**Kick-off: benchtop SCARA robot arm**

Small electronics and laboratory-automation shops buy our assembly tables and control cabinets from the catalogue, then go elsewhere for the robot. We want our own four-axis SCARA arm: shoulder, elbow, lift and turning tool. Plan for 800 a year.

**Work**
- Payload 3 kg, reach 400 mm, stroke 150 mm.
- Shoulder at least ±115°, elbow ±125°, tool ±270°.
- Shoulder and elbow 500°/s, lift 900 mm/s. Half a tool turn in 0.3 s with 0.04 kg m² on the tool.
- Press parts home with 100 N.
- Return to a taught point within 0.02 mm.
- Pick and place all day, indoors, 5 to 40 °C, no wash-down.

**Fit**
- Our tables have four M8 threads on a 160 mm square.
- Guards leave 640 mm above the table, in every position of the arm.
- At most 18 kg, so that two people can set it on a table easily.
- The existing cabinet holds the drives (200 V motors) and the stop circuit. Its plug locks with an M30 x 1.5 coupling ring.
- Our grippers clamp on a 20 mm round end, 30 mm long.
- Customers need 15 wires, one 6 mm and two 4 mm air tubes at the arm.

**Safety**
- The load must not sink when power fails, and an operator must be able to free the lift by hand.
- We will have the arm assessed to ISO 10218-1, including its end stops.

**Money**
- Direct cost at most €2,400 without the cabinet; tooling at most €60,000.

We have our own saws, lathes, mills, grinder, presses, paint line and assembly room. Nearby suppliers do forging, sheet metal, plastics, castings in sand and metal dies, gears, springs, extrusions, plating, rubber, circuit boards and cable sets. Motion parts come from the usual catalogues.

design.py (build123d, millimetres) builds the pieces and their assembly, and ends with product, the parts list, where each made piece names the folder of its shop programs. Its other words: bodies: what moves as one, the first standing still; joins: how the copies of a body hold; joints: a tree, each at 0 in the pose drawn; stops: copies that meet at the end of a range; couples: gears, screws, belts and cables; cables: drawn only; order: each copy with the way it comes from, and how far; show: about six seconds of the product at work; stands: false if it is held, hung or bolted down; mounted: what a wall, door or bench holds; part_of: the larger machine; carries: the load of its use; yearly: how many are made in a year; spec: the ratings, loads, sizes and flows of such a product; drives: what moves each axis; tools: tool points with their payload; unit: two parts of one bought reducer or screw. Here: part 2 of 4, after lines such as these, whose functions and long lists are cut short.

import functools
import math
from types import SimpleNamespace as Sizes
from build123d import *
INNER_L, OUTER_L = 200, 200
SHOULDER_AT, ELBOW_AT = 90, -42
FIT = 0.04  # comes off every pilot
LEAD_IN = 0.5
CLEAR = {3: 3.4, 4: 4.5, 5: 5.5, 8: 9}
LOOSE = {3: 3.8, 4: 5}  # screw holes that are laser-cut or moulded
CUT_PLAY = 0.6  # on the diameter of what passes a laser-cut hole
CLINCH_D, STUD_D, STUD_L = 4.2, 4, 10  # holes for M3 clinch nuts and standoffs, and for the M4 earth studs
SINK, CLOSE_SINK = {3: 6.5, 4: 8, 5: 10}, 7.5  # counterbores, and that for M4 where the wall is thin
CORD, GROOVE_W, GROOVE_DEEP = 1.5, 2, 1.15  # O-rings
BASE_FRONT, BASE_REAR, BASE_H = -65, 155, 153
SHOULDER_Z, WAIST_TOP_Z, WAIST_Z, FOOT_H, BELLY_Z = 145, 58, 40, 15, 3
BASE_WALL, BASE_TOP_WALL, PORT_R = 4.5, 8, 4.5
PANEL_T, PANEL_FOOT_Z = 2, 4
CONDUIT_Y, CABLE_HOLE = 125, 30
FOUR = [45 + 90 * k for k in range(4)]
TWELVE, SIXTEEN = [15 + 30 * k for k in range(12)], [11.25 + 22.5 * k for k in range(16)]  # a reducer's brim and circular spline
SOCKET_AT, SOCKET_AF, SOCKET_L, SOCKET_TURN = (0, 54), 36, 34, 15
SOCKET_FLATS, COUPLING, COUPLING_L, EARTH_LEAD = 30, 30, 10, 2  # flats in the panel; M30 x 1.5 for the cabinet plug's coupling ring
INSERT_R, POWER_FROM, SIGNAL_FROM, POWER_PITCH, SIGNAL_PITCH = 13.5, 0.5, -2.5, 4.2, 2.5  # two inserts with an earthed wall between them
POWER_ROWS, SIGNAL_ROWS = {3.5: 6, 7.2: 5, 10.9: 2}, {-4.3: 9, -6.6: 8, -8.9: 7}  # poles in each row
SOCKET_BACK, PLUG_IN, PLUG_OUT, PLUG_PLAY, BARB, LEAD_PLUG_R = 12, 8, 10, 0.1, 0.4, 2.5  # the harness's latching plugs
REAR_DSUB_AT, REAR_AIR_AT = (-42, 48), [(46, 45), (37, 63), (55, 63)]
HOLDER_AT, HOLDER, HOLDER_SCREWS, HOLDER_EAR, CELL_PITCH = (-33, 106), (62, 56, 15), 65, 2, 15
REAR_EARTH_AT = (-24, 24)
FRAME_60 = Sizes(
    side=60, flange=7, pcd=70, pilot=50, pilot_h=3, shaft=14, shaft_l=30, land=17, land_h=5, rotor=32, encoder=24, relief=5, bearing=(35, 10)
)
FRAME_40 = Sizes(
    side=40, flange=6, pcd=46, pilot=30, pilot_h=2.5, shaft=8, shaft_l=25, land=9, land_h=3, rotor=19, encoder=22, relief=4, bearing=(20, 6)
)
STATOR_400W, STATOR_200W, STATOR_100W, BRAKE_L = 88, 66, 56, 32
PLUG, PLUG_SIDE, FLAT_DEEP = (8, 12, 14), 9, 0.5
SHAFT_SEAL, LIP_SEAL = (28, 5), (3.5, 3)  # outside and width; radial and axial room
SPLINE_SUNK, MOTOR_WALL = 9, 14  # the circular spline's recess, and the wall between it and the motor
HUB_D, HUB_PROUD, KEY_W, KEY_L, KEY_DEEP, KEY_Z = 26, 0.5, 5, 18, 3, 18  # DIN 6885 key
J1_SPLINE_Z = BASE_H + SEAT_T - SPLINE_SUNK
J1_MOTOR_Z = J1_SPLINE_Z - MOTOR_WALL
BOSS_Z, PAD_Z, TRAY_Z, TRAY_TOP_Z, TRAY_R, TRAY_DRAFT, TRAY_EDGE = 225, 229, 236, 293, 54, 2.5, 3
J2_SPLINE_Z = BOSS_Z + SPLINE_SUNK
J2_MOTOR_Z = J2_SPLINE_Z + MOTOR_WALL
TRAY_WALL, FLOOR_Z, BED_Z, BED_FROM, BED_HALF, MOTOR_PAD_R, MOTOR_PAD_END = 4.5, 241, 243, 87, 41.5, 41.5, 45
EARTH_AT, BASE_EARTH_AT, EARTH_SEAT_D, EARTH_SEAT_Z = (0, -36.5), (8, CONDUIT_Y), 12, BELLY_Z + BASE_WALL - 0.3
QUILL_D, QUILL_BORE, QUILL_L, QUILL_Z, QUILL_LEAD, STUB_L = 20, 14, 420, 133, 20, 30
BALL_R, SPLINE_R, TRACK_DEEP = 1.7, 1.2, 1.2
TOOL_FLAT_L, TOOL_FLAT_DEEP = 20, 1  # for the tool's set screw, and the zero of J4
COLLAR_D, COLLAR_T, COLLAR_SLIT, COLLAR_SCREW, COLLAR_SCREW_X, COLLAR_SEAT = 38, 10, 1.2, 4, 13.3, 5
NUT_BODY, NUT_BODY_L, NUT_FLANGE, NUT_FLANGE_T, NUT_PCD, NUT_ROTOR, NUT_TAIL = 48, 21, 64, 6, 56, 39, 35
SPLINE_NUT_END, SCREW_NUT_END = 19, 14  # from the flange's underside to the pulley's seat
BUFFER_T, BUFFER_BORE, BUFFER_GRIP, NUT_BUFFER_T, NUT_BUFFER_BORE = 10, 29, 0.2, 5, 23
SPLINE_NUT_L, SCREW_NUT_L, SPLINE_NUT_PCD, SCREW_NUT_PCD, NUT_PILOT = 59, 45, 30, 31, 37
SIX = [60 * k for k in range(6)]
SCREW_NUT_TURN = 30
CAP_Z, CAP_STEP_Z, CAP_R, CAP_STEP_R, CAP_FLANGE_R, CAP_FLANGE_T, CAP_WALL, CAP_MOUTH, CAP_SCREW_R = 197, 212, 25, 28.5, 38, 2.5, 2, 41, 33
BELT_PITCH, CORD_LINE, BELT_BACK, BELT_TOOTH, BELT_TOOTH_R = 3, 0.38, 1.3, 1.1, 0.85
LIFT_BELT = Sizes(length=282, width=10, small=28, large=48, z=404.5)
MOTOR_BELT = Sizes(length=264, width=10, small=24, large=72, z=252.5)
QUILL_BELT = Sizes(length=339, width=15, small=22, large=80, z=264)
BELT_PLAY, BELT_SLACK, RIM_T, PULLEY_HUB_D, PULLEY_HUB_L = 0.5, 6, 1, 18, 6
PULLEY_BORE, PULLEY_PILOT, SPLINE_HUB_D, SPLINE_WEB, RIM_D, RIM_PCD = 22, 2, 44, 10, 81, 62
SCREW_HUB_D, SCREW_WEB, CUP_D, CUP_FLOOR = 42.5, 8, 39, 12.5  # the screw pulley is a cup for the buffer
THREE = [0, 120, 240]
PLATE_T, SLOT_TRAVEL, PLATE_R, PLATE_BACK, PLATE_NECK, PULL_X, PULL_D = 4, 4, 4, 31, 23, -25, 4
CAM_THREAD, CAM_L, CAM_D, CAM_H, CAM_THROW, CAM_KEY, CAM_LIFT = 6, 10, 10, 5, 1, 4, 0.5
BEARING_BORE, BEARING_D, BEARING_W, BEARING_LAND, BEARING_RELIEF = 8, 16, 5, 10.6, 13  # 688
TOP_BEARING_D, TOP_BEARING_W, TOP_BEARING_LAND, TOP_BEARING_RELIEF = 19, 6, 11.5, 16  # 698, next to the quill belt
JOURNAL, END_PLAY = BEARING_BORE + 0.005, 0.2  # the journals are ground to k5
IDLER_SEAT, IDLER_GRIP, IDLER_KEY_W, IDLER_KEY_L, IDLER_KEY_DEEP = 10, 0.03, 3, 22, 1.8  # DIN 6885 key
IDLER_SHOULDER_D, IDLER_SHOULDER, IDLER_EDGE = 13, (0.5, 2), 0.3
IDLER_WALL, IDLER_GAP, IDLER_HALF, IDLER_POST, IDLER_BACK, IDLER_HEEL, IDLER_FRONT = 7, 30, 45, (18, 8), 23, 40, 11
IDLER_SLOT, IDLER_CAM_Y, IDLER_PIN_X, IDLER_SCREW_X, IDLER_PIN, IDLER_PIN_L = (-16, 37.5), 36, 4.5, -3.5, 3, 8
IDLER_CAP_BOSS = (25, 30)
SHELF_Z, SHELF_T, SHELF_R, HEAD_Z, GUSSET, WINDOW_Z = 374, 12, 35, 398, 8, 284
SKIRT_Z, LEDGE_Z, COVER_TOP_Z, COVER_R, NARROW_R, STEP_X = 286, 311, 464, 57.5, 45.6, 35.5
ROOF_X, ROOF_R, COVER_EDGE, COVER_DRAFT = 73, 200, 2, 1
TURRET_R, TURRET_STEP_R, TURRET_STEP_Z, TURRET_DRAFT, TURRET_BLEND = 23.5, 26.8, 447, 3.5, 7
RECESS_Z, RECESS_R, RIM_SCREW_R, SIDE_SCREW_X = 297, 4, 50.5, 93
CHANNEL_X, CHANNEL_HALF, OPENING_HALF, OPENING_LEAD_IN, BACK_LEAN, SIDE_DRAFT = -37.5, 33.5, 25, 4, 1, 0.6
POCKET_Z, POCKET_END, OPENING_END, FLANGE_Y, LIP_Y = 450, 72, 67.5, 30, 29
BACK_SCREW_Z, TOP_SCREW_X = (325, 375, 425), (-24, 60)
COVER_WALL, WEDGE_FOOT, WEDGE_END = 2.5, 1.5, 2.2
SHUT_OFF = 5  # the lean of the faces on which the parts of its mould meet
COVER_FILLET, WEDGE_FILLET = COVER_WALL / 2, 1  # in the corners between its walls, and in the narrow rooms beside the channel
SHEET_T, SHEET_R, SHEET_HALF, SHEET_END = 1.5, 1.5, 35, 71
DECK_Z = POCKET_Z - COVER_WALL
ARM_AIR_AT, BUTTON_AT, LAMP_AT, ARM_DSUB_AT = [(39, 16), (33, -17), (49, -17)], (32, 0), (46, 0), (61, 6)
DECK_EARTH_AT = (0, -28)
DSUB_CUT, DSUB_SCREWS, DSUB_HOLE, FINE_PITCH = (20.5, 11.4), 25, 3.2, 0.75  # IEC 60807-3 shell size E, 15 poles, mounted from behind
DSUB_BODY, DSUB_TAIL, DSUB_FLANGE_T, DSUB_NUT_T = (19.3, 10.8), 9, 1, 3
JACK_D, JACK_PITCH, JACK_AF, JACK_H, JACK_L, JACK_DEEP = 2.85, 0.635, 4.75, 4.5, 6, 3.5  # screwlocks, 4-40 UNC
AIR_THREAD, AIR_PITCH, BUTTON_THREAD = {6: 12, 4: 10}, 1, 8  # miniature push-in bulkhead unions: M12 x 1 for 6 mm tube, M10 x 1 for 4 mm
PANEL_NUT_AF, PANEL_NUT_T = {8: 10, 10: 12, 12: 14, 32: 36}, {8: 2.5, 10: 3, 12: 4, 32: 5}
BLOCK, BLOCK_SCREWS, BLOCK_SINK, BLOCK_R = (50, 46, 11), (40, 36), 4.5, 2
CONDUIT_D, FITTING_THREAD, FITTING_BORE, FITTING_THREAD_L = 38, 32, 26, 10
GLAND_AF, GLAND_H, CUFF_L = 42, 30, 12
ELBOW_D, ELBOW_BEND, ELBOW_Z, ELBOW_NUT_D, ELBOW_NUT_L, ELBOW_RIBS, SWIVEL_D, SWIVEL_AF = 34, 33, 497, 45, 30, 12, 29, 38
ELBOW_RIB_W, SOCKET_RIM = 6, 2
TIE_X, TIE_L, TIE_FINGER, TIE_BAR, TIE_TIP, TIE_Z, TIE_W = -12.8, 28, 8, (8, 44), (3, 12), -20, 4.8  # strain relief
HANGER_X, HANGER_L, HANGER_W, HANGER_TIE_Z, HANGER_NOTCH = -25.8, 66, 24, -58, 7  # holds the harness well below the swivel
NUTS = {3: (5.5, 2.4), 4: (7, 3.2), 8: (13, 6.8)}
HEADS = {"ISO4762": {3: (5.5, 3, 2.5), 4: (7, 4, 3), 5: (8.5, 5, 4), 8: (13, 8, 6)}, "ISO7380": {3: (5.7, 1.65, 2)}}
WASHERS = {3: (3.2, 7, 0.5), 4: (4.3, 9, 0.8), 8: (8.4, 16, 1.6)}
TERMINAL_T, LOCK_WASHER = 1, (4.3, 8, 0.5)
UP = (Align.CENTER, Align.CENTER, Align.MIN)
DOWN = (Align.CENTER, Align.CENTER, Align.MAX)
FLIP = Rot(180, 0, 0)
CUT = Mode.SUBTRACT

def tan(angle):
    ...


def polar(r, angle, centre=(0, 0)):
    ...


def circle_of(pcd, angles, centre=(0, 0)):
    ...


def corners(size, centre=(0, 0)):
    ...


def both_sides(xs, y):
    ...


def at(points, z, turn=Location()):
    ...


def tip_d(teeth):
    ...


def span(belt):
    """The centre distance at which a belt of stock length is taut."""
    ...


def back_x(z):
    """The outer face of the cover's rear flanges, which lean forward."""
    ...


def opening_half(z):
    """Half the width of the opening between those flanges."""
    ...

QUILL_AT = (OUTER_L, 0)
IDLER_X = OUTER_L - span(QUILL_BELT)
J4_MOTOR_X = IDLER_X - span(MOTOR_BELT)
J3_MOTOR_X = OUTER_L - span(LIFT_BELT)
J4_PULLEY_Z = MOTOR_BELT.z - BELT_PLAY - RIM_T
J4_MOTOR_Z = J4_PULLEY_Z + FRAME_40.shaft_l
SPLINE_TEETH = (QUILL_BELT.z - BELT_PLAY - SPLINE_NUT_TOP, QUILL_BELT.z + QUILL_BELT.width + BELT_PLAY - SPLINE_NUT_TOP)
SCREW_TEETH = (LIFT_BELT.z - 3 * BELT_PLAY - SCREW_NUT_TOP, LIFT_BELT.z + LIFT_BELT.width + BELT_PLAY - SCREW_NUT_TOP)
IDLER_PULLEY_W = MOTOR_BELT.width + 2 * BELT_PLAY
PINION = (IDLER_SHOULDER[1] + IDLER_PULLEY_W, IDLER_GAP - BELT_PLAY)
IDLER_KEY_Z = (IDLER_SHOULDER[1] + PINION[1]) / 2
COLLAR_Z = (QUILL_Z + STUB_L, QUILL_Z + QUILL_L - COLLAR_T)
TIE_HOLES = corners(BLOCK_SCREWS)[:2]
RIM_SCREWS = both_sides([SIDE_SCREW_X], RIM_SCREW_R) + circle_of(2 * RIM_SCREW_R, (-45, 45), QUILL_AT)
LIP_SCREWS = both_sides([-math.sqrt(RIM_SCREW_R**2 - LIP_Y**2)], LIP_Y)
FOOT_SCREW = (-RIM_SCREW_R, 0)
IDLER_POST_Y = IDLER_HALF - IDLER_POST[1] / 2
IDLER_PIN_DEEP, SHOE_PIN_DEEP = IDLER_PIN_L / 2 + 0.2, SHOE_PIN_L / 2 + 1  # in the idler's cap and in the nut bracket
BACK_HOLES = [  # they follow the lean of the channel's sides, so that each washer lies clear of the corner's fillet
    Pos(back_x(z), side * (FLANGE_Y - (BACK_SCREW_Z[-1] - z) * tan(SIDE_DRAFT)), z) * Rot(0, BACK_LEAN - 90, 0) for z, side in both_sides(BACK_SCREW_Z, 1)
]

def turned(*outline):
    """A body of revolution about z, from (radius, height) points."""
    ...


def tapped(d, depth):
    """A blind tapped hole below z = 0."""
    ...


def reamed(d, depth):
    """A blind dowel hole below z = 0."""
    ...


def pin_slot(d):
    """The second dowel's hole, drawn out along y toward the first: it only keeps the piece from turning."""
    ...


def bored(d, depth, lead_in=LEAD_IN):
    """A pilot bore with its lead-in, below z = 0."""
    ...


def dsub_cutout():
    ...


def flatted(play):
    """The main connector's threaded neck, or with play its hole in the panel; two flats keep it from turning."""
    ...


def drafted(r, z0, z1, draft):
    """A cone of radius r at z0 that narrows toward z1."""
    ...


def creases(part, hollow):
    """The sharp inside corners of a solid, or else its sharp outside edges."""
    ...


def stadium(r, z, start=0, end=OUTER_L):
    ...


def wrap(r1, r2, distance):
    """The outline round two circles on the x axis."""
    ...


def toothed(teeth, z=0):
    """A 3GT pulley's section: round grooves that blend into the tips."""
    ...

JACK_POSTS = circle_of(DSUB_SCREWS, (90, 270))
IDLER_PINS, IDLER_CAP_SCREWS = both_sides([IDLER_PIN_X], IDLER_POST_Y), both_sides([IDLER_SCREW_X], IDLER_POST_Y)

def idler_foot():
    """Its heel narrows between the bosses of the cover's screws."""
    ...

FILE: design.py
def make_idler_holder():
    """The cam screws bear on the front edge of its foot."""
    top = IDLER_WALL + IDLER_GAP
    with BuildPart() as holder:
        with BuildSketch():
            add(idler_foot())
            with Locations(*both_sides(IDLER_SLOT[:1], IDLER_SLOT[1])):
                SlotCenterToCenter(SLOT_TRAVEL, CLEAR[4], mode=CUT)
        extrude(amount=IDLER_WALL)
        with Locations(*at(both_sides([0], IDLER_POST_Y), IDLER_WALL)):
            Box(*IDLER_POST, IDLER_GAP, align=UP)
        with Locations((0, 0, IDLER_WALL)):
            add(bored(BEARING_D, BEARING_W), mode=CUT)
            Hole(BEARING_RELIEF / 2, IDLER_WALL)
        with Locations(*at(IDLER_CAP_SCREWS, top)):
            add(tapped(4, 9), mode=CUT)
        with Locations(*at(IDLER_PINS, top)):
            add(reamed(IDLER_PIN, IDLER_PIN_L / 2), mode=CUT)
    return holder.part


def idler_cap_outline():
    """Wide round the bearing; its ends narrow to the posts, clear of the holder's screws and cams."""
    x, y, end = IDLER_CAP_BOSS[0] / 2, IDLER_CAP_BOSS[1] / 2, IDLER_POST[0] / 2
    side = [(end, -IDLER_HALF), (x, -y), (x, y), (end, IDLER_HALF)]
    with BuildSketch() as outline:
        Polygon(*side, *[(-x, y) for x, y in side[::-1]], align=None)
    return outline.sketch


def make_idler_cap():
    """z = 0 is the face that lies on the holder's posts."""
    with BuildPart() as cap:
        extrude(idler_cap_outline(), IDLER_WALL, dir=(0, 0, -1))
        add(bored(TOP_BEARING_D, TOP_BEARING_W + END_PLAY), mode=CUT)
        Hole(TOP_BEARING_RELIEF / 2)
        with Locations(*IDLER_CAP_SCREWS):
            Hole(CLEAR[4] / 2)
        with Locations(*IDLER_PINS):
            add(reamed(IDLER_PIN, IDLER_PIN_DEEP), mode=CUT)
        extrude(Pos(*IDLER_PINS[1]) * pin_slot(IDLER_PIN), -IDLER_PIN_DEEP, mode=CUT)
    return cap.part


def make_idler_shaft():
    """The large pulley is pressed onto its shoulder and the pinion slides on after it; one key drives both. z = 0 lies on the lower bearing."""
    journal, tight, easy, shoulder, c = JOURNAL / 2, (IDLER_SEAT + IDLER_GRIP) / 2, (IDLER_SEAT - FIT) / 2, IDLER_SHOULDER_D / 2, LEAD_IN
    low, high, (under, over) = -BEARING_W, IDLER_GAP + TOP_BEARING_W, IDLER_SHOULDER
    with BuildPart() as shaft:
        add(
            turned(
                (0, low), (journal - c, low), (journal, low + c), (journal, 0), (tight, 0), (tight, under), (shoulder, under), (shoulder, over),
                (tight, over), (tight, PINION[0] - 2 * c), (easy, PINION[0] - c), (easy, IDLER_GAP - IDLER_EDGE),
                (easy - IDLER_EDGE, IDLER_GAP), (journal, IDLER_GAP), (journal, high - c), (journal - c, high), (0, high)
            )
        )
        with BuildSketch(Plane.YZ.offset(IDLER_SEAT / 2 - IDLER_KEY_DEEP)):
            with Locations((0, IDLER_KEY_Z)):
                SlotOverall(IDLER_KEY_L, IDLER_KEY_W, rotation=90)
        extrude(amount=IDLER_KEY_W, mode=CUT)
    return shaft.part


IDLER_KEYWAY = IDLER_SEAT / 2 + IDLER_KEY_W - IDLER_KEY_DEEP + 0.2


def keyed_pulley(teeth, width):
    """Its bore is H7, with the lead-in on top; it goes onto the shaft with that face first."""
    with BuildPart() as pulley:
        extrude(toothed(teeth), width, dir=(0, 0, 1))
        with Locations((0, 0, width)):
            add(bored(IDLER_SEAT, width), mode=CUT)
        Box(IDLER_KEYWAY, IDLER_KEY_W, width, align=(Align.MIN, Align.CENTER, Align.MIN), mode=CUT)
    return pulley.part


def make_idler_pulley():
    return keyed_pulley(MOTOR_BELT.large, IDLER_PULLEY_W)


def make_idler_pinion():
    """A stock pulley, bonded on the shaft so that its key has no play."""
    return keyed_pulley(QUILL_BELT.small, PINION[1] - PINION[0])


def nut_pulley(hub, teeth, belt, top, web, pcd):
    """A pulley piloted on a nut's end, which lies at z = 0; its screws sit in a recess."""
    with BuildPart() as pulley:
        add(turned((0, -PULLEY_PILOT), (hub / 2, -PULLEY_PILOT), (hub / 2, top), (0, top)))
        extrude(toothed(belt.large, teeth[0]), teeth[1] - teeth[0], dir=(0, 0, 1))
        with Locations(Pos(0, 0, -PULLEY_PILOT) * FLIP):
            add(bored(NUT_PILOT, PULLEY_PILOT), mode=CUT)
        Hole(PULLEY_BORE / 2)
        with Locations(*at(circle_of(pcd, FOUR), web)):
            Hole(CLEAR[4] / 2, web)
    return pulley.part


def make_spline_pulley():
    top = SPLINE_TEETH[1] + RIM_T
    with BuildPart() as pulley:
        add(nut_pulley(SPLINE_HUB_D, SPLINE_TEETH, QUILL_BELT, top, SPLINE_WEB, SPLINE_NUT_PCD))
        with Locations((0, 0, top)):
            add(bored(NUT_ROTOR, top - SPLINE_WEB), mode=CUT)
        with Locations(*circle_of(RIM_PCD, THREE)):
            Hole(3 / 2)
    return pulley.part


def make_screw_pulley():
    with BuildPart() as pulley:
        add(nut_pulley(SCREW_HUB_D, SCREW_TEETH, LIFT_BELT, SCREW_TEETH[1], SCREW_WEB, SCREW_NUT_PCD))
        with Locations(*at(circle_of(SCREW_NUT_PCD, FOUR), SCREW_WEB)):
            Cylinder(CLOSE_SINK / 2, CUP_FLOOR - SCREW_WEB, align=UP, mode=CUT)
        with Locations((0, 0, SCREW_TEETH[1])):
            add(bored(CUP_D, SCREW_TEETH[1] - CUP_FLOOR), mode=CUT)
    return pulley.part


def make_pulley_flange():
    with BuildPart() as flange:
        with BuildSketch():
            Circle(RIM_D / 2)
            Circle((SPLINE_HUB_D + CUT_PLAY) / 2, mode=CUT)
            with Locations(*circle_of(RIM_PCD, THREE)):
                Circle(LOOSE[3] / 2, mode=CUT)
        extrude(amount=RIM_T)
    return flange.part


def make_buffer():
    """Ends the quill's way down. It sits in the screw pulley, under a thrust washer that keeps the collar from screwing tight on it."""
    return make_ring(BUFFER_BORE, CUP_D + BUFFER_GRIP, BUFFER_T)


def make_nut_buffer():
    """Ends the quill's way up. It turns with the spline nut, as the collar does."""
    return make_ring(NUT_BUFFER_BORE, NUT_TAIL, NUT_BUFFER_T)


def make_stop_collar():
    r, outer, c = QUILL_D / 2, COLLAR_D / 2, LEAD_IN
    with BuildPart() as collar:
        add(
            turned((r + c, 0), (outer - c, 0), (outer, c), (outer, COLLAR_T - c), (outer - c, COLLAR_T), (r + c, COLLAR_T), (r, COLLAR_T - c), (r, c))
        )
        Box(outer, COLLAR_SLIT, COLLAR_T, align=(Align.MIN, Align.CENTER, Align.MIN), mode=CUT)
        with Locations(Pos(COLLAR_SCREW_X, 0, COLLAR_T / 2) * Rot(90, 0, 0)):
            Cylinder(COLLAR_SCREW / 2, outer, align=DOWN, mode=CUT)
            Cylinder(CLEAR[COLLAR_SCREW] / 2, outer, align=UP, mode=CUT)
            with Locations((0, 0, COLLAR_SEAT)):
                Cylinder(CLOSE_SINK / 2, outer, align=UP, mode=CUT)
    return collar.part


def cap_body(wall):
    """The stepped cap under the spline nut, or with a wall its room; z = 0 lies on the tray."""
    step, end, top = CAP_STEP_Z - PAD_Z + wall, CAP_Z - PAD_Z + wall, -CAP_FLANGE_T * (not wall)
    upper, lower = CAP_STEP_R - wall, CAP_R - wall
    flange = [] if wall else [(CAP_FLANGE_R, 0), (CAP_FLANGE_R - 0.1, top)]
    with BuildPart() as body:
        add(turned((0, 0), *flange, (upper, top), (upper + step * tan(4), step), (lower, step), (lower + (end - step) * tan(1.5), end), (0, end)))
        fillet([edge for edge in creases(body.part, hollow=not wall) if edge.center().Z < -1], CAP_WALL / (4 if wall else 2))
    return body.part


def make_nut_cap():
    with BuildPart() as cap:
        add(cap_body(0))
        add(cap_body(CAP_WALL), mode=CUT)
        Hole(CAP_MOUTH / 2)
        with Locations(*circle_of(2 * CAP_SCREW_R, (90, 270))):
            Hole(LOOSE[3] / 2)
    return cap.part


def channel(back, floor, end, bottom, half):
    """What is taken from the cover's rear and top: the channel down its back and the pocket for the user panel."""
    far, top = -2 * COVER_R, COVER_TOP_Z + 5
    with BuildPart() as cut:
        with BuildSketch(Plane.XZ):
            Polygon(
                (far, bottom), (back_x(bottom) + back, bottom), (back_x(floor) + back, floor), (end, floor), (end + (top - floor) * tan(3), top),
                (far, top), align=None
            )
        extrude(amount=COVER_R, both=True)
        with BuildSketch(Plane.YZ):
            widths = [(half + (z - RECESS_Z) * tan(SIDE_DRAFT), z) for z in (SKIRT_Z - 10, top + 5)]
            Polygon(*widths, *[(-y, z) for y, z in widths[::-1]], align=None)
        extrude(amount=OUTER_L, both=True, mode=Mode.INTERSECT)
    return cut.part


def cover_corners(part, wall, low, high=COVER_TOP_Z - 1):
    """What will be the cover's inside corners between two heights: hollow edges of its skin, or outside edges of its room."""
    return [edge for edge in creases(part, hollow=not wall) if low < (edge @ 0.5).Z < high]


@functools.cache
def cover_body(wall):
    """The cover's skin as one solid, or with a wall the room inside it."""
    height, bevel = COVER_TOP_Z + 10 - SKIRT_Z, wall * math.sqrt(2)
    foot, step, neck = LEDGE_Z + 30, TURRET_STEP_Z - wall, TURRET_R - wall
    with BuildPart() as waist:
        extrude(stadium(NARROW_R - wall, SKIRT_Z), height, taper=COVER_DRAFT)
        extrude(stadium(COVER_R + LEDGE_Z - SKIRT_Z - bevel, SKIRT_Z), 2 * (LEDGE_Z - SKIRT_Z), taper=45)
        with BuildSketch(Plane.XY.offset(SKIRT_Z)):
            half = [(-2 * COVER_R, COVER_R + 10), (STEP_X - bevel - 10, COVER_R + 10), (STEP_X - bevel + COVER_R / 2, COVER_R / 2)]
            Polygon(*[(x, -y) for x, y in half], *half[::-1], align=None)
        extrude(amount=height, taper=COVER_DRAFT)
    with BuildPart() as turret:
        add(
            turned(
                (0, foot), (TURRET_STEP_R - wall + (step - foot) * tan(TURRET_DRAFT), foot), (TURRET_STEP_R - wall, step),
                (neck + (COVER_TOP_Z - step) * tan(1), step), (neck, COVER_TOP_Z), (0, COVER_TOP_Z)
            )
        )
        fillet(cover_corners(turret.part, wall, foot + 1), COVER_FILLET)
    with BuildPart() as body:
        extrude(stadium(COVER_R - wall, SKIRT_Z), height, taper=COVER_DRAFT)
        add(waist.part, mode=Mode.INTERSECT)
        with BuildSketch(Plane.XZ):
            with Locations((ROOF_X, COVER_TOP_Z - ROOF_R)):
                Circle(ROOF_R - wall)
                Rectangle(ROOF_R, ROOF_R - wall, align=(Align.MAX, Align.MIN))
        extrude(amount=2 * COVER_R, both=True, mode=Mode.INTERSECT)
        roof = [f for f in body.faces() if f.normal_at().Z > 0.3 and f.center().Z > SHELF_Z]
        fillet([e for f in roof for e in f.edges() if abs(e.center().X - ROOF_X) > 0.01], COVER_FILLET if wall else COVER_EDGE)
        fillet(cover_corners(body.part, wall, RECESS_Z), COVER_FILLET)
        with Locations(QUILL_AT):
            add(turret.part)
        seam = [e for e in body.edges(Select.NEW) if e.bounding_box().size.Z > 1]
        fillet(seam, TURRET_BLEND + wall)
        floor = TRAY_TOP_Z if wall else RECESS_Z
        with BuildSketch(Plane.XY.offset(floor)):  # screw recesses, open to the side
            with Locations(*[Pos(x, y) * Rot(0, 0, math.degrees(math.atan2(y, max(x - OUTER_L, 0)))) * Pos(RECESS_R * 2, 0) for x, y in RIM_SCREWS]):
                SlotCenterToCenter(RECESS_R * 4, 2 * (RECESS_R + wall * 0.8))
        extrude(amount=LEDGE_Z + 14 - floor, taper=-1, mode=CUT)
        if wall:
            fillet(cover_corners(body.part, wall, TRAY_TOP_Z + 1, foot), COVER_FILLET)
            with BuildSketch(Plane.XZ):  # blunts the wedges beside the channel
                ends = [(back_x(RECESS_Z) - WEDGE_FOOT, RECESS_Z - wall), (back_x(COVER_TOP_Z) + WEDGE_END, COVER_TOP_Z)]
                Polygon(*ends, *[(-COVER_R, z) for _, z in ends[::-1]], align=None)
            extrude(amount=COVER_R, both=True, mode=CUT)
        add(channel(wall, POCKET_Z - wall, POCKET_END + wall, RECESS_Z - wall, CHANNEL_HALF + wall), mode=CUT)
        # The floors under the screws' washers stay flat to their walls, and the flanges keep a square corner over the harness bracket's bend.
        fillet([e for e in cover_corners(body.part, wall, RECESS_Z + 1) if abs(e.center().Z - DECK_Z) > 0.1], WEDGE_FILLET if wall else COVER_FILLET)
    return body.part


def cover_skin():
    """The outside with the opening for the harness bracket and the upright screw holes."""
    with BuildPart() as skin:
        add(cover_body(0))
        add(channel(2 * COVER_WALL, POCKET_Z - 2 * COVER_WALL, OPENING_END, SKIRT_Z - 1, OPENING_HALF), mode=CUT)
        with Locations(*at(RIM_SCREWS + LIP_SCREWS, RECESS_Z), *at(TOP_SCREWS, POCKET_Z)):
            Cylinder(LOOSE[3] / 2, RECESS_Z - TRAY_TOP_Z + 1, align=DOWN, mode=CUT)
    return skin.part


def cover_room():
    with BuildPart() as room:
        add(cover_body(COVER_WALL))
        with BuildSketch(Plane.XZ):  # clears the harness bracket's lower bend
            with Locations((back_x(RECESS_Z) + COVER_WALL, RECESS_Z - COVER_WALL)):
                Rectangle(2 * SHEET_R, 2 * SHEET_R, rotation=45)
        extrude(amount=CHANNEL_HALF + 2 * COVER_WALL, both=True)
        with BuildSketch(Plane.YZ.offset(back_x(SKIRT_Z))):  # leads the skirt's slot over the conduit's elbow
            lip = RECESS_Z - COVER_WALL
            throat = opening_half(lip) + (lip - SKIRT_Z - OPENING_LEAD_IN) * tan(SHUT_OFF)
            side = [(throat + OPENING_LEAD_IN, SKIRT_Z), (throat, SKIRT_Z + OPENING_LEAD_IN), (opening_half(lip), lip)]
            Polygon(*side, *[(-y, z) for y, z in side[::-1]], align=None)
        extrude(amount=-COVER_R / 2)
    return room.part


def make_cover():
    with BuildPart() as cover:
        add(cover_skin())
        add(cover_room(), mode=CUT)
        with Locations(*BACK_HOLES):
            Cylinder(LOOSE[3] / 2, 3 * COVER_WALL, mode=CUT)
    return cover.part


TOP_SCREWS = both_sides(TOP_SCREW_X, FLANGE_Y)
DECK_PRESSED = [*[(place, CLINCH_D) for place in TOP_SCREWS], (DECK_EARTH_AT, STUD_D)]
DECK_HOLES = [
    ((0, 0), CABLE_HOLE),
    *[(place, AIR_THREAD[tube] + CUT_PLAY) for place, tube in zip(ARM_AIR_AT, (6, 4, 4))],
    *[(place, BUTTON_THREAD + CUT_PLAY) for place in (BUTTON_AT, LAMP_AT)],
    *[(place, LOOSE[3]) for place in corners(BLOCK_SCREWS)],
]


def make_harness_bracket():
    """Foot, the bright rear plate and the user panel, bent from one sheet."""
    foot, under = TRAY_TOP_Z + SHEET_T, DECK_Z - SHEET_T
    rear, front = (lambda z, more=more: back_x(z) + COVER_WALL + more for more in (0, SHEET_T))
    with BuildPart() as bracket:
        with BuildSketch(Plane.XZ) as section:
            Polygon(
                (-TRAY_R, TRAY_TOP_Z), (front(TRAY_TOP_Z), TRAY_TOP_Z), (front(under), under), (SHEET_END, under), (SHEET_END, DECK_Z),
                (rear(DECK_Z), DECK_Z), (rear(foot), foot), (-TRAY_R, foot), align=None
            )
            for heights, r in (((foot, under), SHEET_R), ((TRAY_TOP_Z, DECK_Z), SHEET_R + SHEET_T)):
                fillet([v for v in section.vertices() if -TRAY_R < v.X < 0 and min(abs(v.Y - z) for z in heights) < 0.001], r)
        extrude(amount=SHEET_HALF, both=True)
        with BuildSketch(Plane.XY.offset(TRAY_TOP_Z)):  # the foot follows the tray's rim
            Rectangle(2 * TRAY_R, 2 * TRAY_R)
            Circle(TRAY_R, mode=CUT)
        extrude(amount=SHEET_T, mode=CUT)
        with Locations(*at([*LIP_SCREWS, FOOT_SCREW], foot)):
            Cylinder(LOOSE[3] / 2, SHEET_T, align=DOWN, mode=CUT)
        with Locations(*BACK_HOLES):
            Cylinder(CLINCH_D / 2, 2 * COVER_WALL, align=DOWN, mode=CUT)
        with BuildSketch(Plane.XY.offset(DECK_Z)):
            for place, d in DECK_HOLES + DECK_PRESSED:
                with Locations(place):
                    Circle(d / 2)
            with Locations(ARM_DSUB_AT):
                add(dsub_cutout())
        extrude(amount=-SHEET_T, mode=CUT)
    return bracket.part


def tie_bar():
    with BuildSketch() as bar:
        with Locations((TIE_HOLES[0][0], 0)):
            RectangleRounded(*TIE_BAR, SHEET_R)
        with Locations(*TIE_HOLES):
            Circle(LOOSE[3] / 2, mode=CUT)
    return bar.sketch


def make_tie_bracket():
    """Hangs under the base's conduit block; the harness, which runs along z, is tied to its finger."""
    root, back = TIE_HOLES[0][0], TIE_X - SHEET_T
    with BuildPart() as bracket:
        extrude(tie_bar(), -SHEET_T)
        with BuildSketch(Plane.XZ) as finger:
            Polygon((root, 0), (root, -SHEET_T), (back, -SHEET_T), (back, -TIE_L), (TIE_X, -TIE_L), (TIE_X, 0), align=None)
            for corner, r in (((back, -SHEET_T), SHEET_R), ((TIE_X, 0), SHEET_R + SHEET_T)):
                fillet(finger.vertices().sort_by_distance(corner)[0], r)
        extrude(amount=TIE_FINGER / 2, both=True)
        with Locations((TIE_X - SHEET_T / 2, 0, -TIE_L)):
            Box(SHEET_T, TIE_TIP[1], TIE_TIP[0], align=UP)
    return bracket.part


def make_harness_hanger():
    """Hangs under the user panel and stands back from the leads, which twist freely down to the tie in its notches."""
    root, back = TIE_HOLES[0][0], HANGER_X - SHEET_T
    with BuildPart() as hanger:
        extrude(tie_bar(), -SHEET_T)
        with BuildSketch(Plane.XZ) as leg:
            Polygon((root, 0), (back, 0), (back, -HANGER_L), (HANGER_X, -HANGER_L), (HANGER_X, -SHEET_T), (root, -SHEET_T), align=None)
            for corner, r in (((HANGER_X, -SHEET_T), SHEET_R), ((back, 0), SHEET_R + SHEET_T)):
                fillet(leg.vertices().sort_by_distance(corner)[0], r)
        extrude(amount=HANGER_W / 2, both=True)
        with Locations(*at(both_sides([HANGER_X], (TIE_FINGER + HANGER_W) / 2), HANGER_TIE_Z)):
            Box(4 * SHEET_T, HANGER_W, HANGER_NOTCH, mode=CUT)
    return hanger.part


# ---- Bought pieces, to their catalogue sizes


@functools.cache
def make_screw(standard, d, length):
    head, high, key = HEADS[standard][d]
    c = 0.12 * d
    crown = [(head / 2, 0.9 * high), (0.45 * head, high)] if standard == "ISO4762" else [
        (head / 2, 0.15 * high), (0.45 * head, 0.4 * high), (0.22 * head, high)
    ]
    with BuildPart() as screw:
        add(turned((0, -length), (d / 2 - c, -length), (d / 2, c - length), (d / 2, 0), (head / 2, 0), *crown, (0, high)))
        with BuildSketch(Plane.XY.offset(high)):
            RegularPolygon(key / 2, 6, major_radius=False)
        extrude(amount=-0.55 * high, mode=CUT)
    return screw.part


TABLE_GRIP = FOOT_H + WASHERS[8][2]


def make_table_bolt():
    """M8 x 30, drawn down to the table's face only."""
    return make_screw("ISO4762", 8, TABLE_GRIP)


@functools.cache
def make_washer_screw(d, length):
    """The underside of its captive washer lies on z = 0."""
    _, outside, thick = WASHERS[d]
    with BuildPart() as screw:
        Cylinder(outside / 2, thick, align=UP)
        with Locations((0, 0, thick)):
            add(make_screw("ISO4762", d, length))
    return screw.part


def make_hex_nut(d):
    across, high = NUTS[d]
    with BuildPart() as nut:
        add(hexagon(across, 0, high))
        Hole(d / 2)
    return nut.part


def make_clinch_nut():
    return turned((1.5, -0.9), (CLINCH_D / 2, -0.9), (CLINCH_D / 2, 0), (3.15, 0), (3.15, 1.5), (1.5, 1.5))

def make_stud():
    """Its head lies flush in the sheet's far face, on z = 0."""
    return turned((0, 0), (STUD_D / 2, 0), (STUD_D / 2, STUD_L - 0.5), (STUD_D / 2 - 0.5, STUD_L), (0, STUD_L))


def make_cable_tie():
    """Drawn tight round the harness and the tie bracket's finger."""
    r, back, half = -TIE_X - 0.4, TIE_X - SHEET_T, TIE_FINGER / 2
    leaves = polar(r, math.degrees(math.atan2(half, back) - math.acos(r / math.hypot(back, half))))
    with BuildPart() as tie:
        with BuildSketch():
            with BuildLine():
                Polyline(leaves, (back, half), (back, -half), (leaves[0], -leaves[1]))
                ThreePointArc((leaves[0], -leaves[1]), (r, 0), leaves)
            inside = make_face()
            offset(amount=1)
            add(inside, mode=CUT)
            with Locations((0, r + 3)):
                Rectangle(7, 5)
        extrude(amount=TIE_W / 2, both=True)
    return tie.part


def make_cam_screw():
    """Its head stands off the thread's axis, toward +y."""
    r, c = CAM_THREAD / 2, 0.12 * CAM_THREAD
    with BuildPart() as screw:
        add(turned((0, -CAM_L), (r - c, -CAM_L), (r, c - CAM_L), (r, 0), (0, 0)))
        with Locations((0, CAM_THROW)):
            add(turned((0, 0), (CAM_D / 2, 0), (CAM_D / 2, CAM_H - LEAD_IN), (CAM_D / 2 - LEAD_IN, CAM_H), (0, CAM_H)))
        with BuildSketch(Plane.XY.offset(CAM_H)):
            RegularPolygon(CAM_KEY / 2, 6, major_radius=False)
        extrude(amount=-0.6 * CAM_H, mode=CUT)
    return screw.part


def make_set_screw():
    return turned((0, -4), (1.15, -4), (1.5, -3.65), (1.5, 0), (0, 0))


def make_ring(bore, outside, high):
    return turned((bore / 2, 0), (outside / 2, 0), (outside / 2, high), (bore / 2, high))


def make_dowel(d, length):
    c = d / 10
    return turned((0, 0), (d / 2 - c, 0), (d / 2, c), (d / 2, length - c), (d / 2 - c, length), (0, length))


def make_oring(bore, cord=CORD):
    with BuildPart() as ring:
        Torus((bore + cord) / 2, cord / 2)
    return ring.part


def make_key(width, length):
    """Lies along z, its back on x = 0."""
    with BuildPart() as key:
        with BuildSketch(Plane.YZ):
            SlotOverall(length, width, rotation=90)
        extrude(amount=width)
    return key.part


def motor_section(frame, z):
    """The housing's square, relieved at the corners for the screws."""
    with BuildSketch(Plane.XY.offset(z)) as section:
        Rectangle(frame.side, frame.side)
        with Locations(*[Rot(0, 0, a) * Pos(frame.pcd / 2 + frame.relief, 0) for a in FOUR]):
            SlotCenterToCenter(2 * frame.relief, 2 * frame.relief + 0.01, mode=CUT)
    return section.sketch


def motor_plug(frame, side, z):
    """The middle of a keyed plug on the motor's +x side."""
    return frame.side / 2 + PLUG[0] / 2, side * PLUG_SIDE / 2 * (2 if frame is FRAME_60 else 1), z


def bearing_seats(frame, length):
    """The undersides of a motor's front and rear bearing."""
    return [Pos(0, 0, -2 * frame.flange), Pos(0, 0, 2 * frame.flange - length - frame.bearing[1])]


SEAL_SEAT = Pos(0, 0, FRAME_60.pilot_h) * FLIP  # the shaft seal's lip faces the reducer's grease


def make_motor_bearing(frame):
    """Its shields lie a little deeper than its rings."""
    bore, outside, width = frame.land / 2 + 0.01, frame.bearing[0] / 2, frame.bearing[1]
    ring = (outside - bore) / 4
    face = [(bore, 0), (bore + ring, 0), (bore + ring, 0.5), (outside - ring, 0.5), (outside - ring, 0), (outside, 0)]
    return turned(*face, *[(r, width - z) for r, z in face[::-1]])


def make_lip_seal(shaft, outside, width):
    """Its lip is open toward z = 0."""
    r, seat, wall = shaft / 2, outside / 2, width / 4
    return turned(
        (r, 0), (r + wall, 0), (r + 1.5 * wall, width - wall), (seat - wall, width - wall), (seat - wall, 0), (seat, 0), (seat, width),
        (r + wall / 2, width)
    )


def make_stator(frame, length):
    """Housing and windings of a servo motor; its flange lies on z = 0 and the shaft points up."""
    with BuildPart() as stator:
        extrude(motor_section(frame, -length), length - frame.flange, dir=(0, 0, 1))
        with BuildSketch():
            RectangleRounded(frame.side, frame.side, frame.relief - 1)
            with Locations(*circle_of(frame.pcd, FOUR)):
                Circle(CLEAR[4] / 2, mode=CUT)
        extrude(amount=-frame.flange)
        Cylinder((frame.pilot - FIT) / 2, frame.pilot_h, align=UP)
        with Locations(motor_plug(frame, -1, PLUG[2] - length)):
            Box(*PLUG)
        Hole(frame.land / 2 + 1)
        with Locations(*bearing_seats(frame, length)):
            Cylinder(frame.bearing[0] / 2, frame.bearing[1], align=UP, mode=CUT)
        if frame is FRAME_60:
            with Locations(SEAL_SEAT):
                Cylinder(SHAFT_SEAL[0] / 2, SHAFT_SEAL[1], align=UP, mode=CUT)
        with Locations((0, 0, -length / 2)):
            Cylinder(frame.rotor / 2 + 0.4, length - 4 * frame.flange, mode=CUT)
    return stator.part


def make_rotor(frame, length, tail=0):
    """Shaft with magnets, and behind them the encoder's disc."""
    end, magnets = -length - tail - frame.encoder / 2, (2 * frame.flange + 0.05 - length, -2 * frame.flange - 0.05)
    shaft, land, magnet, disc = frame.shaft / 2 - 0.005, frame.land / 2, frame.rotor / 2, frame.side / 4
    with BuildPart() as rotor:
        add(turned(
            (0, end), (disc, end), (disc, end + 1), (land, end + 1), (land, magnets[0]), (magnet, magnets[0]), (magnet, magnets[1]),
            (land, magnets[1]),
            (land, frame.land_h), (shaft, frame.land_h), (shaft, frame.shaft_l - LEAD_IN), (shaft - LEAD_IN, frame.shaft_l), (0, frame.shaft_l),
        ))
        if frame is FRAME_60:
            with Locations((frame.shaft / 2 - KEY_DEEP, 0, KEY_Z)):
                add(make_key(KEY_W, KEY_L), mode=CUT)
            with Locations((0, 0, frame.shaft_l)):
                add(tapped(5, 10), mode=CUT)
        else:
            with Locations((frame.shaft / 2 - FLAT_DEEP, 0, frame.shaft_l)):
                Box(frame.shaft, frame.shaft, frame.shaft_l - 2 * frame.land_h, align=(Align.MIN, Align.CENTER, Align.MAX), mode=CUT)
    return rotor.part


def make_encoder(frame):
    with BuildPart() as encoder:
        extrude(motor_section(frame, -frame.encoder), frame.encoder, dir=(0, 0, 1))
        with Locations(motor_plug(frame, 1, -frame.encoder / 2)):
            Box(*PLUG)
        Cylinder(frame.side / 4 + 1, frame.encoder - 6, align=DOWN, mode=CUT)
    return encoder.part


def make_brake():
    with BuildPart() as brake:
        extrude(motor_section(FRAME_40, -BRAKE_L), BRAKE_L, dir=(0, 0, 1))
        with Locations(motor_plug(FRAME_40, 0, -BRAKE_L / 2)):
            Box(*PLUG)
        Hole(FRAME_40.land / 2 + 0.1)
    return brake.part


# A reducer's parts stand on the circular spline's mounting face; the output is toward +z.
def make_circular_spline(size):
    with BuildPart() as spline:
        add(make_ring(size.cam + 2 * (size.cup + size.tooth) + 0.4, size.spline - FIT, size.spline_t))
        with Locations(*circle_of(size.inner_pcd, SIXTEEN)):
            Hole(CLEAR[size.screw] / 2)
    return spline.part


def race(size, play):
    """The ring of crossed rollers, between the two rings of the output bearing."""
    r, middle = size.race / 2 + play, size.ring_z + size.ring_t / 2
    return [(r, middle - size.roller), (r + size.roller, middle), (r, middle + size.roller)]


def make_inner_race(size):
    bore, top = size.cam / 2 + 2.5, size.ring_z + size.ring_t - 1
    with BuildPart() as ring:
        add(
            turned(
                (bore, size.spline_t), (size.spline / 2 - 0.5, size.spline_t), (size.spline / 2 - 0.5, size.ring_z), (size.race / 2, size.ring_z),
                *race(size, 0), (size.race / 2, top), (bore, top)
            )
        )
        with Locations(*at(circle_of(size.inner_pcd, SIXTEEN), size.spline_t, FLIP)):
            add(tapped(size.screw, 9), mode=CUT)
    return ring.part


def make_outer_race(size):
    bore, outside, top = size.race / 2 + 0.04, (size.outer - FIT) / 2, size.ring_z + size.ring_t
    with BuildPart() as ring:
        add(turned((bore, top), *race(size, 0.04)[::-1], (bore, size.ring_z), (outside, size.ring_z), (outside, top)))
        with Locations((0, 0, size.ring_z)):
            Cylinder(size.race / 2 + LIP_SEAL[0], LIP_SEAL[1], align=UP, mode=CUT)
        with Locations(*at(circle_of(size.outer_pcd, TWELVE), top)):
            add(tapped(size.screw, 12), mode=CUT)
    return ring.part


def make_race_seal(size):
    return make_lip_seal(size.race, size.race + 2 * LIP_SEAL[0], LIP_SEAL[1])


def make_flexspline(size):
    bore, wall, brim = size.cam / 2 + 0.05, size.cam / 2 + size.cup, size.ring_z + size.ring_t
    root, outside, skin = size.race / 2 - 1, (size.outer - FIT) / 2, brim + size.cup
    with BuildPart() as hat:
        add(turned(
            (bore, 0.5), (wall + size.tooth, 0.5), (wall + size.tooth, size.spline_t), (wall, size.spline_t + 1), (wall, brim), (outside, brim),
            (outside, brim + size.brim - LEAD_IN), (outside - LEAD_IN, brim + size.brim), (root, brim + size.brim), (root - 1, skin), (bore, skin),
        ))
        with Locations(*circle_of(size.outer_pcd, TWELVE)):
            Hole(CLEAR[size.screw] / 2)
    return hat.part


HUB = (FRAME_60.land_h - MOTOR_WALL, FRAME_60.shaft_l + HUB_PROUD - MOTOR_WALL)


def make_wave_generator(size):
    bore, hub, cam, top = FRAME_60.shaft / 2, HUB_D / 2, size.cam / 2, size.spline_t - 0.5
    with BuildPart() as generator:
        add(
            turned(
                (bore, HUB[0]), (hub, HUB[0]), (hub, 2), (cam - 7, 2), (cam - 7, 1), (cam, 1), (cam, top), (cam - 7, top), (cam - 7, top - 1),
                (hub, top - 1), (hub, HUB[1]), (bore, HUB[1])
            )
        )
        Box(bore + KEY_W - KEY_DEEP + 0.3, KEY_W, 2 * FRAME_60.shaft_l, align=(Align.MIN, Align.CENTER, Align.CENTER), mode=CUT)
    return generator.part


def make_quill():
    """All ball tracks run out at its top, where the screw nut is wound on."""
    r, c = QUILL_D / 2 - 0.005, LEAD_IN
    track = r + BALL_R - TRACK_DEEP
    with BuildPart() as turn:
        with BuildLine():
            path = Helix(QUILL_LEAD, QUILL_LEAD, track)
        with BuildSketch(Plane.XZ):
            with Locations((track, 0)):
                Circle(BALL_R)
        sweep(path=path, is_frenet=True)
    with BuildPart() as quill:
        add(turned((QUILL_BORE / 2, 0), (r - c, 0), (r, c), (r, QUILL_L - c), (r - c, QUILL_L), (QUILL_BORE / 2, QUILL_L)))
        for z in range(STUB_L + 4, QUILL_L, QUILL_LEAD):
            with Locations(Pos(0, 0, z) * Rot(0, 0, 200)):
                add(turn.part, mode=CUT, clean=False)
        with Locations(*at(circle_of(QUILL_D + SPLINE_R, (100, 280)), STUB_L + 2)):
            Cylinder(SPLINE_R, QUILL_L, align=UP, mode=CUT)
        with Locations((0, QUILL_D / 2, STUB_L / 2)):
            Box(QUILL_D, 2 * TOOL_FLAT_DEEP, TOOL_FLAT_L, mode=CUT)
    return quill.part


# A nut's parts stand on the underside of its flange; the pulley goes on top.
def nut_race(play):
    r = NUT_ROTOR / 2 + play
    return [point for z in (-NUT_BODY_L + 5, NUT_FLANGE_T - 7) for point in ((r, z - 2), (r + 2, z), (r, z + 2))]


def make_nut_bearing():
    bore, body = NUT_ROTOR / 2 + 0.04, (NUT_BODY - FIT) / 2
    with BuildPart() as ring:
        add(
            turned(
                (bore, NUT_FLANGE_T), *nut_race(0.04)[::-1], (bore, -NUT_BODY_L), (body - LEAD_IN, -NUT_BODY_L), (body, LEAD_IN - NUT_BODY_L),
                (body, 0), (NUT_FLANGE / 2, 0), (NUT_FLANGE / 2, NUT_FLANGE_T)
            )
        )
        with Locations(*circle_of(NUT_PCD, SIX)):
            Hole(CLEAR[4] / 2)
    return ring.part


def make_nut(length, top, pcd):
    bore, r, pilot = QUILL_D / 2 + 0.02, NUT_ROTOR / 2, (NUT_PILOT - FIT) / 2
    with BuildPart() as nut:
        add(
            turned(
                (bore, top - length), (NUT_TAIL / 2, top - length), (NUT_TAIL / 2, -NUT_BODY_L - 2), (r, -NUT_BODY_L - 2), *nut_race(0), (r, top - 3),
                (pilot, top - 3), (pilot, top), (bore, top)
            )
        )
        with Locations(*at(circle_of(pcd, FOUR), top)):
            add(tapped(4, 8), mode=CUT)
    return nut.part


def motor_pulley_sizes(belt):
    """Heights on a motor's shaft, from the start of its pulley's teeth: the upper flange, and the screws in the hub."""
    return belt.width + 2 * BELT_PLAY, belt.width + 2 * BELT_PLAY + RIM_T + PULLEY_HUB_L / 2


def make_motor_pulley(belt):
    """A stock flanged pulley; its teeth begin at z = 0."""
    width, screw = motor_pulley_sizes(belt)
    with BuildPart() as pulley:
        extrude(toothed(belt.small), width, dir=(0, 0, 1))
        with Locations((0, 0, -RIM_T), (0, 0, width)):
            Cylinder(tip_d(belt.small) / 2 + 2.5, RIM_T, align=UP)
        with Locations((0, 0, screw)):
            Cylinder(PULLEY_HUB_D / 2, PULLEY_HUB_L)
        with Locations(*[Rot(0, 0, a) * Pos(0, 0, screw) * Rot(0, 90, 0) for a in (0, 90)]):
            Cylinder(3 / 2, PULLEY_HUB_D, align=UP, mode=CUT)
        Hole(FRAME_40.shaft / 2)
    return pulley.part


def make_belt(belt):
    """From the large pulley on the origin to the small one on +x. Teeth stand on the free runs only."""
    large, small, distance = tip_d(belt.large) / 2 + 0.02, tip_d(belt.small) / 2 + 0.02, span(belt)
    angle, run = math.degrees(math.acos((large - small) / distance)), math.sqrt(distance**2 - (large - small) ** 2)
    first, last = (math.sqrt(2 * r * BELT_TOOTH) + BELT_PITCH / 2 for r in (large, small))
    steps = [first + k * BELT_PITCH for k in range(int((run - first - last) / BELT_PITCH) + 1)]
    with BuildPart() as loop:
        with BuildSketch():
            add(wrap(large + BELT_BACK, small + BELT_BACK, distance))
            add(wrap(large, small, distance), mode=CUT)
            with Locations(*[Rot(0, 0, side * angle) * Pos(large - BELT_TOOTH + BELT_TOOTH_R, -side * s) for side in (1, -1) for s in steps]):
                Circle(BELT_TOOTH_R)
        extrude(amount=belt.width)
    return loop.part


def hexagon(across, z0, z1, turn=0):
    """A hexagon bar with its top corners turned off."""
    with BuildPart() as bar:
        with BuildSketch(Plane.XY.offset(z0)):
            RegularPolygon(across / 2, 6, major_radius=False, rotation=turn)
        extrude(amount=z1 - z0)
        add(turned((0, z0), (across * 0.6, z0), (across * 0.6, z1 - across * 0.07), (across * 0.48, z1), (0, z1)), mode=Mode.INTERSECT)
    return bar.part


def make_panel_nut(d):
    with BuildPart() as nut:
        add(hexagon(PANEL_NUT_AF[d], 0, PANEL_NUT_T[d]))
        Hole(d / 2)
    return nut.part


SWIVEL_H = 4.5


def swivel_neck(play):
    r = SWIVEL_D / 2 + play
    return [(r, -FITTING_THREAD_L), (r, 1), (r + 1.5, 1), (r + 1.5, 3), (r, 3), (r, SWIVEL_H)]


def make_fitting_socket(across):
    """The fixed part of a conduit fitting, in which the other turns all round: a round flange with two spanner flats."""
    with BuildPart() as socket:
        Cylinder(across / 2 + SOCKET_RIM, SWIVEL_H, align=UP)
        Box(2 * across, across, SWIVEL_H, align=UP, mode=Mode.INTERSECT)
        Cylinder(FITTING_THREAD / 2, FITTING_THREAD_L, align=DOWN)
        add(turned((0, -FITTING_THREAD_L), *swivel_neck(0.1), (0, SWIVEL_H)), mode=CUT)
    return socket.part


def make_gland():
    """Turns in its socket, so that the conduit is not wrung as its arch follows J1."""
    low = SWIVEL_H + 0.2
    with BuildPart() as gland:
        add(hexagon(GLAND_AF, low, GLAND_H))
        add(drafted(GLAND_AF / 2 - LEAD_IN, low, GLAND_H, -60), mode=Mode.INTERSECT)
        add(turned((0, -FITTING_THREAD_L), *swivel_neck(0), (SWIVEL_D / 2, GLAND_H / 2), (0, GLAND_H / 2)))
        Hole(FITTING_BORE / 2)
        with Locations((0, 0, GLAND_H)):
            Hole(CONDUIT_D / 2 + 0.2, CUFF_L)
    return gland.part


BLOCK_TOP_Z = DECK_Z + BLOCK[2]
ELBOW_RISE = ELBOW_Z - ELBOW_BEND - BLOCK_TOP_Z


def make_conduit_elbow():
    """Stands on the block; its mouth points to -x."""
    mouth, nut = Plane((-ELBOW_BEND, 0, ELBOW_RISE + ELBOW_BEND), z_dir=(-1, 0, 0)), ELBOW_NUT_D / 2
    with BuildPart() as elbow:
        add(
            turned(
                (FITTING_BORE / 2, -FITTING_THREAD_L), *swivel_neck(0), (SWIVEL_D / 2, SWIVEL_H + 0.2), (ELBOW_D / 2, SWIVEL_H + 0.2),
                (ELBOW_D / 2, ELBOW_RISE), (FITTING_BORE / 2, ELBOW_RISE)
            )
        )
        with BuildSketch(Plane.XY.offset(ELBOW_RISE)):
            Circle(ELBOW_D / 2)
            Circle(FITTING_BORE / 2, mode=CUT)
        revolve(axis=Axis((-ELBOW_BEND, 0, ELBOW_RISE), (0, -1, 0)), revolution_arc=90)
        with Locations(mouth):
            cuff, hose = ELBOW_NUT_L - CUFF_L, CONDUIT_D / 2 + 0.2
            add(
                turned(
                    (FITTING_BORE / 2, 0), (nut - 3, 0), (nut - 1, 1.5), (nut - 1, ELBOW_NUT_L - 1.5), (nut - 2.5, ELBOW_NUT_L), (hose, ELBOW_NUT_L),
                    (hose, cuff), (FITTING_BORE / 2, cuff)
                )
            )
            with Locations(*[Rot(0, 0, k * 360 / ELBOW_RIBS) * Pos(nut - 1, 0, ELBOW_NUT_L / 2) for k in range(ELBOW_RIBS)]):
                Box(2, ELBOW_RIB_W, ELBOW_NUT_L - 4)
    return elbow.part


def keyed(r, flat, side):
    """The D-shaped outline of a keyed plug: what lies on that side of x = flat."""
    with BuildSketch() as outline:
        Circle(r)
        with Locations((flat - side * 2 * r, 0)):
            Rectangle(4 * r, 4 * r, mode=CUT)
    return outline.sketch


def latching(r, flat, side, play=0, out=0):
    """A keyed socket's room below z = 0, or with play the plug that goes into it; a barb on its flat latches it."""
    with BuildPart() as body:
        with BuildSketch(Plane.XY.offset(out)):
            add(keyed(r - play, flat + side * play, side))
        extrude(amount=-PLUG_IN - out)
        with BuildSketch(Plane.XZ):
            root, tip = flat + side * 2 * PLUG_PLAY, flat - side * (BARB + PLUG_PLAY - play)
            Polygon((root, -2), (tip, -2), (tip, -2.5), (root, -5), align=None)
        extrude(amount=r / 3 - play, both=True)
    return body.part


POWER_PLUG, SIGNAL_PLUG, LEAD_PLUG = (INSERT_R, POWER_FROM, 1), (INSERT_R, SIGNAL_FROM, -1), (LEAD_PLUG_R, -LEAD_PLUG_R / 2, 1)


def make_plug(form):
    """A hollow housing for crimped contacts; z = 0 lies in its socket's mouth."""
    r, flat, side = form
    with BuildPart() as plug:
        add(latching(*form, PLUG_PLAY, PLUG_OUT))
        with BuildSketch(Plane.XY.offset(-PLUG_IN)):
            add(keyed(r - 1, flat + side, side))
        extrude(amount=PLUG_IN, mode=CUT)
    return plug.part


def make_main_connector():
    """Stands on the panel's outer face. Power and signals pass it in two inserts, each with a finger-safe socket inside the base.

    The cabinet's plug is locked by its coupling ring, which screws into the shell's mouth; the earth pin makes first and breaks last.
    """
    mouth = SOCKET_L - COUPLING_L - 14
    poles = [
        (x, (k - (count - 1) / 2) * pitch) for rows, pitch in ((POWER_ROWS, POWER_PITCH), (SIGNAL_ROWS, SIGNAL_PITCH))
        for x, count in rows.items() for k in range(count)
    ]
    with BuildPart() as connector:
        add(hexagon(SOCKET_AF, 0, SOCKET_L, SOCKET_TURN))
        extrude(flatted(0), -SOCKET_BACK)
        with Locations((0, 0, SOCKET_L)):
            add(bored(COUPLING, COUPLING_L), mode=CUT)
        for form in (POWER_PLUG, SIGNAL_PLUG):
            with BuildSketch(Plane.XY.offset(mouth)):
                add(keyed(*form))
            extrude(amount=SOCKET_L, mode=CUT)
            with Locations(Pos(0, 0, -SOCKET_BACK) * FLIP):
                add(latching(*form), mode=CUT)
        with Locations(*at(poles, mouth)):
            Box(1, 1, PLUG_IN, align=UP)
        with Locations((*poles[0], mouth + PLUG_IN)):
            Box(1, 1, EARTH_LEAD, align=UP)
    return connector.part


def make_dsub():
    """Its flange, which carries two 4-40 nuts, lies against the panel's inner face on z = 0."""
    with BuildPart() as socket:
        with BuildSketch():
            RectangleRounded(12.5, DSUB_SCREWS + 6, 1)
        extrude(amount=-DSUB_FLANGE_T)
        with BuildSketch() as shell:
            Trapezoid(16.4, 8, 80, rotation=90)
            fillet(shell.vertices(), 2)
        extrude(amount=6)
        with BuildSketch():
            RectangleRounded(*DSUB_BODY[::-1], 2)
        extrude(amount=-DSUB_TAIL)
        with Locations(*JACK_POSTS):
            Cylinder(2.5, DSUB_FLANGE_T + DSUB_NUT_T, align=DOWN)
            Hole(JACK_D / 2)
        with Locations(*[(row * 2, (k - 2 + row % 2 / 2 - 0.25) * 2.3, 6) for row in (-1, 0, 1) for k in range(5)]):
            Box(1, 1, 4, align=DOWN, mode=CUT)
    return socket.part


def make_jack_post():
    """Holds a D-sub socket to its panel and takes the jackscrew of the user's plug."""
    with BuildPart() as post:
        add(hexagon(JACK_AF, 0, JACK_H))
        Cylinder(JACK_D / 2, JACK_L, align=DOWN)
        with Locations((0, 0, JACK_H)):
            Hole(JACK_D / 2, JACK_DEEP)
    return post.part


FITTING_TAIL = 12


def make_air_fitting(tube):
    d, high = AIR_THREAD[tube], {6: 18, 4: 14}[tube]
    with BuildPart() as fitting:
        add(hexagon(d + 2, 0, high - 6))
        add(
            turned(
                (0, -FITTING_TAIL), (d / 2, -FITTING_TAIL), (d / 2, high - 4), (tube / 2 + 1, high - 4), (tube / 2 + 1, high - 1.5),
                (d / 2 + 0.5, high - 1.5), (d / 2 + 0.5, high), (0, high)
            )
        )
        Hole(tube / 2 + 0.05)
    return fitting.part


def make_button(cap):
    """The brake release button, or with a taller cap the lamp."""
    r = BUTTON_THREAD / 2
    with BuildPart() as button:
        add(turned(
            (0, -FITTING_TAIL), (r, -FITTING_TAIL), (r, 0), (r + 1.3, 0), (r + 1.3, 2), (r - 0.5, 2.5), (r - 0.5, cap - 1), (r - 1.5, cap), (0, cap)
        ))
        with Locations(Pos(0, 0, -FITTING_TAIL) * FLIP):
            add(latching(*LEAD_PLUG), mode=CUT)
    return button.part


CELL_D, CELL_L, CELL_Z = 14.3, 50.3, 11
CELL_X = [(k - 1.5) * CELL_PITCH for k in range(4)]


def make_cell():
    r = CELL_D / 2
    return turned((0, 0), (r - 0.4, 0), (r, 0.5), (r, CELL_L - 1.7), (r - 0.4, CELL_L - 1.2), (2.55, CELL_L - 1.2), (2.55, CELL_L), (0, CELL_L))


def make_cell_holder():
    with BuildPart() as holder:
        Box(*HOLDER, align=UP)
        with BuildSketch():
            SlotCenterToCenter(HOLDER_SCREWS, 9, rotation=90)
        extrude(amount=HOLDER_EAR)
        with Locations(*[Pos(x, 0, CELL_Z) * Rot(90, 0, 0) for x in CELL_X]):
            Cylinder(CELL_D / 2 + 0.03, CELL_L, mode=CUT)
        with Locations(*circle_of(HOLDER_SCREWS, (90, 270))):
            Hole(CLEAR[3] / 2)
    return holder.part


def make_terminal():
    with BuildPart() as terminal:
        with BuildSketch():
            Circle(4)
            Rectangle(12, 4, align=(Align.MIN, Align.CENTER))
            Circle(4.3 / 2, mode=CUT)
        extrude(amount=TERMINAL_T)
        with Locations((8, 0, 0)):
            Box(4, 4, 4, align=(Align.MIN, Align.CENTER, Align.MIN))
    return terminal.part


# ---- Where the sub-assemblies stand

OUTER = Pos(INNER_L, 0) * Rot(0, 0, ELBOW_AT)
QUILL = OUTER * Pos(*QUILL_AT)
FRONT = Pos(0, BASE_FRONT) * Rot(90, 0, 0)  # x across, y up, z toward the front
REAR = Pos(0, BASE_REAR + PANEL_T) * Rot(90, 0, 0)
J1_GEAR, J2_GEAR = Pos(0, 0, J1_SPLINE_Z), OUTER * Pos(0, 0, J2_SPLINE_Z) * FLIP
J2_BRIM = Pos(INNER_L, 0, J2_SPLINE_Z) * FLIP
J1_MOTOR, J2_MOTOR = Pos(0, 0, J1_MOTOR_Z) * Rot(0, 0, 90), OUTER * Pos(0, 0, J2_MOTOR_Z) * Rot(0, 0, 90) * FLIP
J3_MOTOR, J4_MOTOR = OUTER * Pos(J3_MOTOR_X, 0, HEAD_Z) * Rot(0, 0, 90), OUTER * Pos(J4_MOTOR_X, 0, J4_MOTOR_Z) * Rot(0, 0, -90) * FLIP
J3_PULLEY, J4_PULLEY = J3_MOTOR * Pos(0, 0, LIFT_BELT.z - BELT_PLAY - HEAD_Z), J4_MOTOR * Pos(0, 0, J4_MOTOR_Z - J4_PULLEY_Z - RIM_T) * FLIP
IDLER = OUTER * Pos(IDLER_X, 0, BED_Z)
IDLER_SHAFT, IDLER_TOP = IDLER * Pos(0, 0, IDLER_WALL), IDLER * Pos(0, 0, IDLER_WALL + IDLER_GAP)
SPLINE_NUT, SCREW_NUT = QUILL * Pos(0, 0, BED_Z), QUILL * Pos(0, 0, SHELF_Z) * Rot(0, 0, SCREW_NUT_TURN)
SPLINE_PULLEY, SCREW_PULLEY = SPLINE_NUT * Pos(0, 0, SPLINE_NUT_END), SCREW_NUT * Pos(0, 0, SCREW_NUT_END)
COLLARS = [QUILL * Pos(0, 0, z) * Rot(0, 0, turn) for z, turn in zip(COLLAR_Z, (15, -100))]
BLOCKS = [Pos(0, CONDUIT_Y, BASE_H) * Rot(0, 0, 90), OUTER * Pos(0, 0, DECK_Z)]
TIES = [BLOCKS[0] * Pos(0, 0, -BASE_TOP_WALL), BLOCKS[1] * Pos(0, 0, -SHEET_T)]
STUDS = [REAR * Pos(*REAR_EARTH_AT), OUTER * Pos(*DECK_EARTH_AT, DECK_Z) * FLIP]
EARTH_SEATS = [
    Pos(*BASE_EARTH_AT, EARTH_SEAT_Z), OUTER * Pos(*EARTH_AT, J2_MOTOR_Z), STUDS[0] * Pos(0, 0, PANEL_T), STUDS[1] * Pos(0, 0, SHEET_T)
]
EARTHS = [seat * Pos(0, 0, LOCK_WASHER[2]) for seat in EARTH_SEATS]
DSUBS = [REAR * Pos(*REAR_DSUB_AT, PANEL_T) * FLIP, OUTER * Pos(*ARM_DSUB_AT, DECK_Z - SHEET_T)]
REAR_AIR, ARM_AIR = [REAR * place for place in at(REAR_AIR_AT, 0, FLIP)], [OUTER * place for place in at(ARM_AIR_AT, DECK_Z)]
